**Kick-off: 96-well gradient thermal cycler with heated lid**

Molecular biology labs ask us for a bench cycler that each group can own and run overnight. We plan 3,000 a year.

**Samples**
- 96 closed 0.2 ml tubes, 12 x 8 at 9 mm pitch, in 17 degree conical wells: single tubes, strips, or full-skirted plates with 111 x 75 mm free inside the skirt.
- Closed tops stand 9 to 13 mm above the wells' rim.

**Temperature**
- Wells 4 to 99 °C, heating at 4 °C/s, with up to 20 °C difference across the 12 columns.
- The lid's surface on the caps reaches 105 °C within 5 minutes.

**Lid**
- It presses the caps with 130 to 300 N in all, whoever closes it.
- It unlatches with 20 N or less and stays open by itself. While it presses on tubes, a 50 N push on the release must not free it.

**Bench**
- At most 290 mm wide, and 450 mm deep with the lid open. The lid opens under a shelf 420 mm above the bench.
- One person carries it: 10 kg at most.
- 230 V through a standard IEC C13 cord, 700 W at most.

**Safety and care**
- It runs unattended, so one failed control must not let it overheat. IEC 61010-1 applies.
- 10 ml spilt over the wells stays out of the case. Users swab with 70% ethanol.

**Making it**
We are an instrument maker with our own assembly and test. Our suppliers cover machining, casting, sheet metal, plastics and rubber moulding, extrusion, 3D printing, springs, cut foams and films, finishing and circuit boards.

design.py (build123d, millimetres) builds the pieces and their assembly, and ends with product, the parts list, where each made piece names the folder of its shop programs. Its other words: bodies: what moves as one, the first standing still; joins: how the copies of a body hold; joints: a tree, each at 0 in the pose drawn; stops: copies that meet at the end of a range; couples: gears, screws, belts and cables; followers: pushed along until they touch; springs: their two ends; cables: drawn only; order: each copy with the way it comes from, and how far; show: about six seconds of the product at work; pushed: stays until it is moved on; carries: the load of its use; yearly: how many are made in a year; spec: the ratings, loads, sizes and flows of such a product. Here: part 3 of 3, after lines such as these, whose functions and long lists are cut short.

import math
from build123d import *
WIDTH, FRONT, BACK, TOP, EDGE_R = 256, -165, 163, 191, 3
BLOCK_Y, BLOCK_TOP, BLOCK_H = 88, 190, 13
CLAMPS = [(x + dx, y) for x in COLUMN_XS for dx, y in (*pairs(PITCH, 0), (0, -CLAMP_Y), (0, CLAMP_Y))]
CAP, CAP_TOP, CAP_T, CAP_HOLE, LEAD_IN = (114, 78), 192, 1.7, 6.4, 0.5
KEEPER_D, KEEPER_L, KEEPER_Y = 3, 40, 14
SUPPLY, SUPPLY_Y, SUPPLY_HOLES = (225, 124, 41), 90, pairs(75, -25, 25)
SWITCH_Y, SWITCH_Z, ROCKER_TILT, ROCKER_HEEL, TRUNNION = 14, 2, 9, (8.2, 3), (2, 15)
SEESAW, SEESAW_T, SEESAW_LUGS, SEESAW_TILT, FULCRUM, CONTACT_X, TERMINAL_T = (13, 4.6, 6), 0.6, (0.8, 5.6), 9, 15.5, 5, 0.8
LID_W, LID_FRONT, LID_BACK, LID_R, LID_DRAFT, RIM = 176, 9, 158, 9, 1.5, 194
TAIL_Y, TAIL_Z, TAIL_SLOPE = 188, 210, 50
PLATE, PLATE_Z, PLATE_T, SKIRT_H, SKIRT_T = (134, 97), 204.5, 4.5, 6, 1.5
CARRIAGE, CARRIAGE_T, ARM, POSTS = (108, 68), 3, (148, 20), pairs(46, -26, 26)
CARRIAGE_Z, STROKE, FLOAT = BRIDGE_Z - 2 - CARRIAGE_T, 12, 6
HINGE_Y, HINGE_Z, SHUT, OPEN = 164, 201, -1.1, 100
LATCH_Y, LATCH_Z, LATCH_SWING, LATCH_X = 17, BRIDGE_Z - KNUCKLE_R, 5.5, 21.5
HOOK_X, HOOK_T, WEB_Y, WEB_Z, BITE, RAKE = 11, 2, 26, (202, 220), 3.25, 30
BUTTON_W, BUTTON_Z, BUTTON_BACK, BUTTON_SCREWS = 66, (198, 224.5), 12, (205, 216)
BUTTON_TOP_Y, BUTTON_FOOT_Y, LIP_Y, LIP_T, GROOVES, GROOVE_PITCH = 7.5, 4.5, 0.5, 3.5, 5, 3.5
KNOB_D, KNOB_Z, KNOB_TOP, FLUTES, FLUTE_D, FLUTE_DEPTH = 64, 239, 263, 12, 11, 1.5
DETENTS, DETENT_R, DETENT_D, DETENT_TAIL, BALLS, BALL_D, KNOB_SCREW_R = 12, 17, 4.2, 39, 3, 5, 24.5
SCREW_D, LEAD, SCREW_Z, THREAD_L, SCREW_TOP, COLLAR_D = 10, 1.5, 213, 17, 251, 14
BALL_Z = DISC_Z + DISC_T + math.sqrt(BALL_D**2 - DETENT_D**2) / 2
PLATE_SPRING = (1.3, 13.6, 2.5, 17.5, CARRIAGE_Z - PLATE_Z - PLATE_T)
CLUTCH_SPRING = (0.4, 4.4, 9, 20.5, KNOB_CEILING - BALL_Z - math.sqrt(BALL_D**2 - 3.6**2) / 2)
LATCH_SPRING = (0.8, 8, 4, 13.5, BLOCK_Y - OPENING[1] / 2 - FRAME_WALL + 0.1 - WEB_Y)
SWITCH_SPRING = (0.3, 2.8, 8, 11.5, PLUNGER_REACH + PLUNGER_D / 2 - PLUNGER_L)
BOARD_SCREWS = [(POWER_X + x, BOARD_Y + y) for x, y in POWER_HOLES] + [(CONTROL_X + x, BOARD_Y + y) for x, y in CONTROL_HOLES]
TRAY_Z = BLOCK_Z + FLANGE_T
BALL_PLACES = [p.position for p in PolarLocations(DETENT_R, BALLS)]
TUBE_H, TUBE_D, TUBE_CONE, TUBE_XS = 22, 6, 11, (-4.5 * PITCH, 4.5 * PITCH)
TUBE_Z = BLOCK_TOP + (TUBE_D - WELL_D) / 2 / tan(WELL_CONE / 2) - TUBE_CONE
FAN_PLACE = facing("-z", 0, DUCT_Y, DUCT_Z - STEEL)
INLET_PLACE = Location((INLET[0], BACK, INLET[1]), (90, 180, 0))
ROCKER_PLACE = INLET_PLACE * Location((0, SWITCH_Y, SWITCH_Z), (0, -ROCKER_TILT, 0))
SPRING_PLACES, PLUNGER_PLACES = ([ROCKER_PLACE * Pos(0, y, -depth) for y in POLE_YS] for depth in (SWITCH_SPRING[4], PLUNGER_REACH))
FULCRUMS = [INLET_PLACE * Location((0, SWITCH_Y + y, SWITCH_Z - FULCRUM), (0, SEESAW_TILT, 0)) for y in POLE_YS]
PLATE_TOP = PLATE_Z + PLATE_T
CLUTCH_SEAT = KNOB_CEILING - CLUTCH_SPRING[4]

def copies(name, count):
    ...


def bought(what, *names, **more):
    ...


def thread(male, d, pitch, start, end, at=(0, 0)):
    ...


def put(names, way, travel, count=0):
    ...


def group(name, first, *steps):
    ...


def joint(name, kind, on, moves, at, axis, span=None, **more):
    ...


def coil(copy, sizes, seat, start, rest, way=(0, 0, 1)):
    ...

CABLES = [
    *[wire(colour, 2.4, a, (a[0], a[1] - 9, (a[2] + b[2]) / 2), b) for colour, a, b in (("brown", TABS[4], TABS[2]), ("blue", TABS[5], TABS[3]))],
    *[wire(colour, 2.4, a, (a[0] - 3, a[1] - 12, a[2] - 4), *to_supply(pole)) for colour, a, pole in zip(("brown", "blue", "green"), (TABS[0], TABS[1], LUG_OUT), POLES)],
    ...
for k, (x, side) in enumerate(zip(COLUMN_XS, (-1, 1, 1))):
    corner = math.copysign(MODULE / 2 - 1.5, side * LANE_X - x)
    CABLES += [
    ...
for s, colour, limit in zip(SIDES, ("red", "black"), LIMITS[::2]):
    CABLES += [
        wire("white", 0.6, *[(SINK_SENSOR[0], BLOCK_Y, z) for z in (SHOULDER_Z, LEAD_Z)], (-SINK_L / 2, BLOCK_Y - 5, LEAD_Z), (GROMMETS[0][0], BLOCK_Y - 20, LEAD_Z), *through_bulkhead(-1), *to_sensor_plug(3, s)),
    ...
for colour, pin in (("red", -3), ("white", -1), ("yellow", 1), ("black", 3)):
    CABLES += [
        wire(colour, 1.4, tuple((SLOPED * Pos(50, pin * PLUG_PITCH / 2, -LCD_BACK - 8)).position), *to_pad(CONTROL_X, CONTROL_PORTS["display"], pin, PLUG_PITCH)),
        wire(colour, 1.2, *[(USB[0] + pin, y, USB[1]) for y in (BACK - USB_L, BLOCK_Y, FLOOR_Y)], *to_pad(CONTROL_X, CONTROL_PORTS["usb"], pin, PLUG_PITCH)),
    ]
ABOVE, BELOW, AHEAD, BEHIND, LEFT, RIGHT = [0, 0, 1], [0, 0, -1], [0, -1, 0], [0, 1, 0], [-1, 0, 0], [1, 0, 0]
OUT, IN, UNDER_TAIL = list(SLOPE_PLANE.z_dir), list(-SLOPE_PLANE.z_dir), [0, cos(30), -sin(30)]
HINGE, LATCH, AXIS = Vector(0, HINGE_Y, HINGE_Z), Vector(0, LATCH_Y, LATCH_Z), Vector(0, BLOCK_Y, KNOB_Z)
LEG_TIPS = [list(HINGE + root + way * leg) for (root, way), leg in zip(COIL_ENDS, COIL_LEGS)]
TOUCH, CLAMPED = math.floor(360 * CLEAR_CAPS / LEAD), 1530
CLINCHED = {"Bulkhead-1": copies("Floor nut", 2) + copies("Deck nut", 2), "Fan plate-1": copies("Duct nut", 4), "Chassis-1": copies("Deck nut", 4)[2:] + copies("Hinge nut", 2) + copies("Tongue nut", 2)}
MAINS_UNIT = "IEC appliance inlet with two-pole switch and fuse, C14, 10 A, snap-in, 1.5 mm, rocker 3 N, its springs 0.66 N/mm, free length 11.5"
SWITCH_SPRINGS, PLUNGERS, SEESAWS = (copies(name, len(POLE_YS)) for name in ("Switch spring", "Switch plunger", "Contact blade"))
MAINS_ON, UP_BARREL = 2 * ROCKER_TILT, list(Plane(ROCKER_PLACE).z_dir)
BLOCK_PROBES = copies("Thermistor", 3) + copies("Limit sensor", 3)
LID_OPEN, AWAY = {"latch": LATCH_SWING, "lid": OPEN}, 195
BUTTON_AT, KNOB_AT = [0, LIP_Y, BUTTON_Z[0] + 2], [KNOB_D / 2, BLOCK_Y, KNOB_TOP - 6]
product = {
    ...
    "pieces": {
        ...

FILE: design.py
        **bought("shaft circlip DIN 471 10 x 1, groove 9.6 x 1.1", "Circlip", material="spring steel", finish="blackened steel", grams=0.43, flexible=True),
        **bought("shim ring 10 x 16 x 1, steel, DIN 988", "Thrust washer", material="steel", finish="steel", grams=0.96),
        **bought("stack of ten disc springs DIN 2093, 8 x 3.2 x 0.5, 530 N", "Disc springs", material="spring steel", finish="blackened steel", grams=1.66),
        **bought("strain relief bushing, hole 8 x 7.3, round cord 3.8", "Cable bushing", material="PA6", finish="black plastic", grams=0.54),
        **bought("4-way latching connector, 3 mm pitch, 5 A, snap-in panel half", "Lid socket", material="PA6", finish="black plastic", grams=1.6),
        **bought("4-way latching connector, 3 mm pitch, 5 A, cable half", "Lid plug", material="PA6", finish="black plastic", grams=1.2),
        **bought("USB-B panel socket with lead, snap-in, 1.5 mm", "USB socket", material="PA6", finish="black plastic", grams=8),
        **bought("rubber grommet for a 14 mm hole, 14 x 10, 1.5 mm panel", "Grommet", material="rubber", finish="black rubber", grams=1.06, flexible=True),
        **bought("rubber foot 15 x 8, screw hole M3, 5 kg", "Foot", material="rubber", finish="black rubber", grams=1.6),
        **bought("bare ring terminal 2.5 mm2, M4", "Earth lug", material="copper", finish="tin", grams=1.2),
        **bought("toothed lock washer DIN 6798 A, M4", "Earth lock washer", "Fan lock washer", material="spring steel", finish="zinc steel", grams=0.1),
        **bought("axial fan 120 x 120 x 38 with ribbed corners, 24 V 12 W, 185 m3/h", "Fan frame", material="PBT-GF30", finish="black plastic", grams=180),
        **bought("axial fan 120 x 120 x 38 with ribbed corners, 24 V 12 W, 185 m3/h", "Fan rotor", material="PBT-GF30", finish="black plastic", grams=124),
        **bought("finger guard for a 120 mm fan", "Fan guard", material="steel", finish="zinc steel", grams=30),
        **bought("enclosed power supply 24 V 600 W, 25 A, 225 x 124 x 41", "Power supply", material="aluminium", finish="aluminium", grams=980,
                 threads=[t for at in SUPPLY_HOLES for t in thread(False, 4, 0.7, 0, 4, at)]),
        **bought(MAINS_UNIT, "Mains inlet", material="PA6", finish="black plastic", grams=25.6),
        **bought(MAINS_UNIT, "Mains rocker", material="PC", finish="red plastic", grams=1.7),
        **bought(MAINS_UNIT, "Switch spring", material="spring steel", finish="steel", grams=0.04),
        **bought(MAINS_UNIT, "Switch plunger", material="PA6 V0", finish="white plastic", grams=0.05),
        **bought(MAINS_UNIT, "Contact blade", material="brass C260", finish="silver", grams=0.5),
        **bought("5.7 inch TFT touch display module, serial, 5 V 2.5 W", "Touch display", material="glass", finish="#33353c plastic", grams=240),
        **bought("Peltier module 30 x 30 x 4, 12 V 6 A, cycling grade, 150 C", "Peltier module", material="ceramic", finish="white ceramic", grams=14),
        **bought("self-adhesive graphite thermal foil 30 x 30 x 0.2", "Graphite foil", material="graphite", finish="dark grey plastic", grams=0.3),
        **bought("NTC thermistor probe 10 k, 2 x 6", "Thermistor", material="glass", finish="black plastic", grams=0.2),
        **bought("PTC limit sensor DIN 44081, 110 C, 2 x 6", "Limit sensor", material="ceramic", finish="white ceramic", grams=0.2),
        **bought("NTC surface thermistor 100 k, 200 C", "Lid thermistor", material="ceramic", finish="black plastic", grams=0.3),
        **bought("polyimide foil heater 124 x 87, 24 V 90 W, self-adhesive", "Foil heater", material="polyimide", finish="#c8781e plastic", grams=10),
        **bought("bimetal thermal cut-out 130 C, 5 A", "Thermal cut-out", material="steel", finish="steel", grams=2),
        **bought("strip of 8 capped PCR tubes, 0.2 ml", "Tube strip", material="PP", finish="clear", grams=1.3, prop=True),
    },
    "bodies": {
        "base": ["Tray-1"],
        "lid": ["Bridge-1", "Lid shell-1", "Inner frame-1", "Screw bearing-1", "Latch pin-1", "Latch spring-1", *copies("Latch clip", 2), *copies("Shell screw", 4), *copies("Frame screw", 4), "Cable bushing-1"],
        "hook": ["Hook-1", "Button-1", *copies("Button screw", 2)],
        "screw": ["Lead screw-1", "Clutch disc-1", "Thrust washer-1", *copies("Circlip", 2)],
        "knob": ["Knob-1", "Knob plate-1", *copies("Knob screw", BALLS), *copies("Clutch spring", BALLS)],
        **{ball: [ball] for ball in copies("Clutch ball", BALLS)},
        "carriage": ["Carriage-1", "Lead nut-1", *copies("Plate spring", 4), *copies("Post washer", 4)],
        "plate": ["Heated plate-1", "Foil heater-1", "Insulation-1", "Thermal cut-out-1", "Lid thermistor-1", *copies("Guide post", 4)],
        "rotor": ["Fan rotor-1"], "rocker": ["Mains rocker-1", *SWITCH_SPRINGS], **{part: [part] for part in PLUNGERS + SEESAWS},
        "tube tray": ["Tube tray-1"], **{strip: [strip] for strip in copies("Tube strip", 2)},
    },
    "joins": [
        *[[film, "Top cover-1", "glue"] for film in ("Fascia-1", *copies("Deck strip", 2))],
        ["Fascia-1", "Touch display-1", "glue"], ["Drip shield-1", "Power supply-1", "glue"],
        ["Left panel-1", "Top cover-1", "glue"], ["Right panel-1", "Top cover-1", "glue"], ["Keeper-1", "Deck-1", "glue"],  # silicone sealant keeps spills out of these seams
        *[[nut, sheet, "press"] for sheet, nuts in CLINCHED.items() for nut in nuts], ["Earth stud-1", "Chassis-1", "press"],
        *[[port, "Chassis-1", "snap"] for port in ("Mains inlet-1", "Lid socket-1", "USB socket-1")], ["Lid plug-1", "Lid socket-1", "snap"], ["Cable bushing-1", "Bridge-1", "snap"],
        *[[probe, "Well block-1", "glue"] for probe in BLOCK_PROBES], ["Thermistor-4", "Heat sink-1", "glue"],
        *[[foil, face, "glue"] for foil, face in zip(copies("Graphite foil", 12), ["Heat sink-1"] * 6 + ["Well block-1"] * 6)],
        *[[gasket, "Retainer-1", "glue"] for gasket in ("Block gasket-2", "Block gasket-3", "Deck gasket-1")], ["Block gasket-1", "Heat sink-1", "glue"], ["Rim gasket-1", "Deck-1", "glue"],
        ["Screw bearing-1", "Bridge-1", "press"], ["Lead nut-1", "Carriage-1", "press"], ["Foil heater-1", "Heated plate-1", "glue"],
        *[[part, "Foil heater-1", "glue"] for part in ("Insulation-1", "Thermal cut-out-1", "Lid thermistor-1")],
    ],
    "joints": [
        joint("lid", "hinge", "base", "lid", HINGE, LEFT, [SHUT, OPEN], after={"latch": LATCH_SWING}),  # latched at 0; it can be pushed on to SHUT
        joint("latch", "hinge", "lid", "hook", LATCH, RIGHT, [0, LATCH_SWING]),
        joint("screw", "hinge", "lid", "screw", AXIS, BELOW, [0, 360 * STROKE / LEAD], holds_by=["Lead screw-1", "Lead nut-1"]),
        joint("clutch", "hinge", "screw", "knob", AXIS, BELOW, holds_by=["Clutch ball-1", "Clutch disc-1"]),
        *[joint(f"ball {k + 1}", "slide", "knob", f"Clutch ball-{k + 1}", (p.X, BLOCK_Y + p.Y, BALL_Z), ABOVE, [0, 1.2]) for k, p in enumerate(BALL_PLACES)],
        joint("carriage", "slide", "lid", "carriage", (0, BLOCK_Y, CARRIAGE_Z), BELOW, [0, STROKE]),
        joint("float", "slide", "carriage", "plate", (0, BLOCK_Y, PLATE_Z), ABOVE, [0, FLOAT], holds_by="load"),
        joint("fan", "hinge", "base", "rotor", FAN_PLACE.position, ABOVE),
        joint("mains", "hinge", "base", "rocker", ROCKER_PLACE.position, ABOVE, [0, MAINS_ON], holds_by=[PLUNGERS[0], SEESAWS[0]]),
        *[joint(f"plunger {k}", "slide", "rocker", f"Switch plunger-{k}", place.position, UP_BARREL, [0, 1]) for k, place in enumerate(PLUNGER_PLACES, 1)],
        *[joint(f"pole {k}", "hinge", "base", f"Contact blade-{k}", place.position, BELOW, [0, 2 * SEESAW_TILT]) for k, place in enumerate(FULCRUMS, 1)],
        *[joint(f"strip {k + 1}", "slide", "base", f"Tube strip-{k + 1}", (x, BLOCK_Y, TUBE_Z), ABOVE, [0, AWAY + TUBE_H], loose=True, after=LID_OPEN) for k, x in enumerate(TUBE_XS)],
        joint("tube tray", "slide", "base", "tube tray", (0, BLOCK_Y, TRAY_Z), ABOVE, [0, AWAY], loose=True, after={**LID_OPEN, "strip 1": AWAY + TUBE_H, "strip 2": AWAY + TUBE_H}),
    ],
    "stops": [
        {"joint": "lid", "at": SHUT, "between": ["Lid shell-1", "Deck-1"]}, {"joint": "lid", "at": OPEN, "between": ["Bridge-1", "Chassis-1"]},
        {"joint": "latch", "at": 0, "between": ["Button-1", "Lid shell-1"]}, {"joint": "latch", "at": LATCH_SWING, "between": ["Hook-1", "Inner frame-1"]},
        {"joint": "carriage", "at": 0, "between": ["Lead nut-1", "Screw bearing-1"]}, {"joint": "carriage", "at": STROKE, "between": ["Carriage-1", "Inner frame-1"]},
        {"joint": "float", "at": 0, "between": ["Guide post-1", "Post washer-1"]}, {"joint": "float", "at": FLOAT, "between": ["Heated plate-1", "Carriage-1"]},
        *[{"joint": "mains", "at": end, "between": ["Mains rocker-1", "Mains inlet-1"]} for end in (0, MAINS_ON)],
        *[{"joint": f"pole {k}", "at": end, "between": [blade, "Mains inlet-1"]} for k, blade in enumerate(SEESAWS, 1) for end in (0, 2 * SEESAW_TILT)],
    ],
    "couples": [{"follows": "carriage", "drive": "screw", "ratio": LEAD / 360, "left": True, "between": ["Lead nut-1", "Lead screw-1"]}],
    "followers": [
        *[{"joint": f"ball {k}", "between": [f"Clutch ball-{k}", "Clutch disc-1"], "toward": -1} for k in range(1, BALLS + 1)],
        *[{"joint": f"pole {k}", "between": [blade, "Mains rocker-1"], "pushed": True} for k, blade in enumerate(SEESAWS, 1)],
        *[{"joint": f"plunger {k}", "between": list(pair), "toward": -1} for k, pair in enumerate(zip(PLUNGERS, SEESAWS), 1)],
    ],
    "springs": [
        {"copy": "Hinge spring-1", "from": ["lid", LEG_TIPS[0]], "to": ["base", LEG_TIPS[1]]},
        coil("Latch spring-1", LATCH_SPRING, "hook", (0, WEB_Y, BUTTON_SCREWS[0]), "lid", BEHIND),
        *[coil(f"Clutch spring-{k + 1}", CLUTCH_SPRING, f"Clutch ball-{k + 1}", (p.X, BLOCK_Y + p.Y, CLUTCH_SEAT), "knob") for k, p in enumerate(BALL_PLACES)],
        *[coil(f"Plate spring-{k + 1}", PLATE_SPRING, "plate", (x, BLOCK_Y + y, PLATE_TOP), "carriage") for k, (x, y) in enumerate(POSTS)],
        *[coil(copy, SWITCH_SPRING, plunger, place.position, "rocker", UP_BARREL) for copy, plunger, place in zip(SWITCH_SPRINGS, PLUNGERS, SPRING_PLACES)],
    ],
    "cables": CABLES,
    "order": [
        group("block", "Well block-1", put(BLOCK_PROBES, BELOW, 10), put(copies("Graphite foil", 12)[6:], BELOW, 5)),
        group("retainer", "Retainer-1", put("Block gasket-2", BELOW, 15), put(["Block gasket-3", "Deck gasket-1"], ABOVE, 10)),
        group("stack", "Heat sink-1", put("Thermistor-4", ABOVE, 15), put("Block gasket-1", ABOVE, 10), put("Graphite foil", ABOVE, 10, 6), put("Peltier module", ABOVE, 10, 6),
              put("@retainer", ABOVE, 15), put("Retainer washer", ABOVE, 10, 4), put("Retainer screw", ABOVE, 25, 4), put("@block", ABOVE, 20),
              *[put(name, BELOW, 60, len(CLAMPS)) for name in ("Screw seal", "Clamp washer", "Disc springs", "Clamp screw")]),
        group("fan", "Fan plate-1", put("Duct nut", BEHIND, 5, 2), put(["Duct nut-3", "Duct nut-4"], AHEAD, 5),
              put(["Fan frame-1", "Fan rotor-1"], BELOW, 20), put("Fan guard-1", BELOW, 10), put("Fan screw", ABOVE, 50, 4), put("Fan lock washer", BELOW, 8, 4), put("Fan nut", BELOW, 8, 4)),
        group("bulkhead", "Bulkhead-1", put("Deck nut", BELOW, 5, 2), put("Floor nut", ABOVE, 5, 2), put("Grommet", AHEAD, 25, 2)),
        group("frame", "Chassis-1", put(CLINCHED["Chassis-1"][:4], BELOW, 5), put("Tongue nut", AHEAD, 5, 2), put(["Earth stud-1", "Lid socket-1", "USB socket-1", "Mains inlet-1", "Mains rocker-1", *SWITCH_SPRINGS, *PLUNGERS, *SEESAWS], BEHIND, 40),
              *[put(f"Earth {name}-{k}", AHEAD, 15) for k in (1, 2) for name in ("lug", "lock washer", "nut")], put("Power supply-1", AHEAD, 160), put("Supply screw", BELOW, 10, 4), put("Drip shield-1", LEFT, 50),
              put("@fan", AHEAD, 160), put(["Duct screw-3", "Duct screw-4"], BEHIND, 15), put("@stack", AHEAD, 160), put(["Sink screw-3", "Sink screw-4"], BEHIND, 15),
              put("@bulkhead", AHEAD, 30), put("Floor screw", BELOW, 15, 2), put([*copies("Duct screw", 2), *copies("Sink screw", 2)], AHEAD, 25)),
        group("hood", "Top cover-1", put("Touch display-1", IN, 30), put("Display screw", IN, 15, 4), put("Left panel-1", LEFT, 20), put("Right panel-1", RIGHT, 20),
              put("Panel screw", RIGHT, 15, 4), put(copies("Panel screw", 8)[4:], LEFT, 15)),
        group("screw", "Lead screw-1", put("Clutch disc-1", ABOVE, 10), put("Circlip-2", ABOVE, 10)),
        group("knob", "Knob-1", put("Clutch spring", BELOW, 35, BALLS), put("Clutch ball", BELOW, 15, BALLS), put("@screw", BELOW, 20),
              put("Knob plate-1", BELOW, 40), put("Knob screw", BELOW, 45, BALLS)),
        group("carriage", "Carriage-1", put("Lead nut-1", ABOVE, 10)),
        group("plate", "Heated plate-1", put("Foil heater-1", ABOVE, 10), put(["Insulation-1", "Thermal cut-out-1", "Lid thermistor-1"], ABOVE, 10), put("Plate spring", ABOVE, 10, 4)),
        group("press", "Inner frame-1", put("@carriage", ABOVE, 15), put("@plate", BELOW, 35), put("Post washer", ABOVE, 10, 4), put("Guide post", ABOVE, 25, 4)),  # the posts go in with threadlocker
        group("hook", "Hook-1", put("Button-1", AHEAD, 20), put("Button screw", BEHIND, 15, 2)),
        group("lid", "Bridge-1", put("Screw bearing-1", BELOW, 20), put("@knob", ABOVE, 40), put("Thrust washer-1", BELOW, 30), put("Circlip-1", BELOW, 30),
              put("@press", BELOW, 30),  # the turning screw draws the nut in
              put("Frame screw", ABOVE, 15, 4), put("Latch spring-1", AHEAD, 25), put("@hook", AHEAD, 30), put("Latch pin-1", RIGHT, 55),
              put("Latch clip", BELOW, 10, 2), put("Cable bushing-1", BEHIND, 45),
              # The base is pinned on in plain sight, turned to where its spring is slack
              put("Hinge spring-1", BELOW, 15), put("Hinge base-1", BELOW, 25), put("Hinge pin-1", RIGHT, 105), put("Hinge clip", UNDER_TAIL, 20, 2),
              put("Lid shell-1", ABOVE, 75), put("Shell screw", BELOW, 45, 4)),
        {"put": ["Tray-1"]}, put("Foot", BELOW, 10, 4), put("Foot screw", BELOW, 20, 4), put("@frame", ABOVE, 50), put("Chassis screw", ABOVE, 45, 4),
        put(["Power board-1", "Control board-1"], ABOVE, 40), put("Board screw", ABOVE, 40, len(BOARD_SCREWS)),
        put("Deck-1", ABOVE, 35), put("Deck screw", ABOVE, 15, 4), {"put": ["Keeper-1"], "path": [[KEEPER_L, 0, 0], [0, -25, 0]]}, put("Rim gasket-1", ABOVE, 15),
        put("@hood", ABOVE, 150), put("Case screw", BELOW, 60, 6), put("Fascia-1", OUT, 10), put("Deck strip", ABOVE, 10, 2),
        put("Tube tray-1", ABOVE, 20), put("Tube strip", ABOVE, 20, 2),  # the user loads these last, under the open lid
        {"put": ["@lid"], "path": [[0, BITE + 0.2, 0], [0, 0, 80]]}, put("Tongue screw", BEHIND, 15, 2), put("Lid plug-1", BEHIND, 25),
        put("Hinge screw", ABOVE, 25, 2),  # with the lid swung open
    ],
    "show": [
        {"move": {"mains": MAINS_ON, "latch": LATCH_SWING}, "seconds": 0.4}, {"move": {"lid": OPEN}, "seconds": 1.2}, {"move": {"strip 1": 20}, "seconds": 0.4}, {"move": {"strip 1": 0}, "seconds": 0.4},
        {"move": {"lid": 0}, "seconds": 1.1}, {"move": {"latch": 0}, "seconds": 0.2}, {"move": {"screw": TOUCH}, "seconds": 0.5, "steady": True},
        {"move": {"screw": CLAMPED, "float": (CLAMPED - TOUCH) * LEAD / 360}, "seconds": 0.9, "steady": True}, {"move": {"clutch": 60}, "seconds": 0.3},
        {"light": True, "move": {"fan": 1080}, "seconds": 1, "steady": True},
    ],
    "carries": [{"on": ["Well block-1"], "newtons": 200}],  # the heated plate's push, which returns through hook and hinge and never reaches the bench
    "spec": {
        "size": [WIDTH, TAIL_Y - FRONT, KNOB_TOP], "volts": 230, "watts": 600, "range_c": [4, 105], "hot": {"Foil heater-1": 110, "Well block-1": 99},
        "wetted": ["Tube strip-1"], "meets": ["water", "ethanol"],
        "work": [{"drive": "screw", "by": "hand", "out": "carriage", "travel": STROKE, "newtons": 200}],
        "mates": [["Well block-1", "tube 0.2 hole"], ["Well block-1", "pitch 9"]],
        "loads": [{"on": "Heated plate-1", "newtons": 200, "way": ABOVE, "at": [0, BLOCK_Y, PLATE_Z]}, {"joint": "screw", "newton_metres": 0.5}],
        "acts": [
            {"act": "key press", "joint": "mains", "from": 0, "to": MAINS_ON, "grip": "Mains rocker-1", "at": list((INLET_PLACE * Pos(7, SWITCH_Y, 6)).position), "hold": "Tray-1",
             "by": [*SWITCH_SPRINGS, *map(list, zip(PLUNGERS, SEESAWS))], "curve": [[0, 3.7], [7, 2.6], [11, -0.8], [17.5, -1.6], [MAINS_ON, 2.6]], "source": "worked"},
            {"act": "back off lid knob", "joint": "screw", "from": CLAMPED, "to": 0, "grip": "Knob-1", "at": KNOB_AT, "hold": "Tray-1",
             "by": [["Lead screw-1", "Lead nut-1"], "grease", "the caps under the plate"], "curve": [[CLAMPED, 220], [TOUCH + 20, 110], [TOUCH, 15], [0, 15]], "source": "worked"},
            {"act": "lid latch", "joint": "latch", "from": 0, "to": LATCH_SWING, "grip": "Button-1", "at": BUTTON_AT, "hold": "Tray-1",
             "by": ["Latch spring-1"], "curve": [[0, 9], [LATCH_SWING, 13]], "source": "worked"},
            {"act": "lift lid", "joint": "lid", "from": 0, "to": OPEN, "grip": "Button-1", "at": [0, LIP_Y + 1, BUTTON_Z[0]], "hold": "Tray-1",
             "by": ["Hinge spring-1"], "curve": [[0, -0.6], [20, 0.1], [50, 0.5], [70, 0.3], [OPEN, -2]], "source": "worked"},
            {"act": "tube from hole", "joint": "strip 1", "from": 0, "to": 20, "grip": "Tube strip-1", "at": [TUBE_XS[0], BLOCK_Y, TUBE_Z + TUBE_H - 2], "hold": "Tray-1",
             "by": [["Tube strip-1", "Well block-1"]], "curve": [[0, 2], [0.5, 0.02], [20, 0.02]], "source": "worked"},
            {"act": "lift tube tray", "joint": "tube tray", "from": 0, "to": 20, "grip": "Tube tray-1", "at": [0, BLOCK_Y - CAP[1] / 2, CAP_TOP - 3], "hold": "Tray-1",
             "by": [], "curve": [[0, 0.35], [20, 0.35]], "source": "worked"},
            {"act": "shut lid", "joint": "lid", "from": OPEN, "to": 0, "grip": "Lid shell-1", "at": [0, LID_FRONT + 10, BUTTON_Z[1] + 10], "hold": "Tray-1",
             "by": ["Hinge spring-1"], "curve": [[OPEN, 2.2], [70, -0.3], [50, -0.3], [20, 0.2], [0, 1]], "source": "worked"},
            {"act": "tighten lid knob", "joint": "screw", "from": 0, "to": CLAMPED, "grip": "Knob-1", "at": KNOB_AT, "hold": "Tray-1",
             "by": [["Lead screw-1", "Lead nut-1"], *copies("Plate spring", 4), "grease", "the caps under the plate"], "curve": [[0, 15], [TOUCH, 15], [TOUCH + 20, 160], [CLAMPED, 320]], "source": "worked"},
            {"act": "knob detent", "joint": "clutch", "from": 0, "to": 360 / DETENTS, "grip": "Knob-1", "at": KNOB_AT, "hold": "Tray-1",
             "by": copies("Clutch spring", BALLS), "curve": [[0, 340], [4, 150], [11, 50], [23, 50], [29, -200], [30, 0]], "source": "worked"},
        ],
    },
}
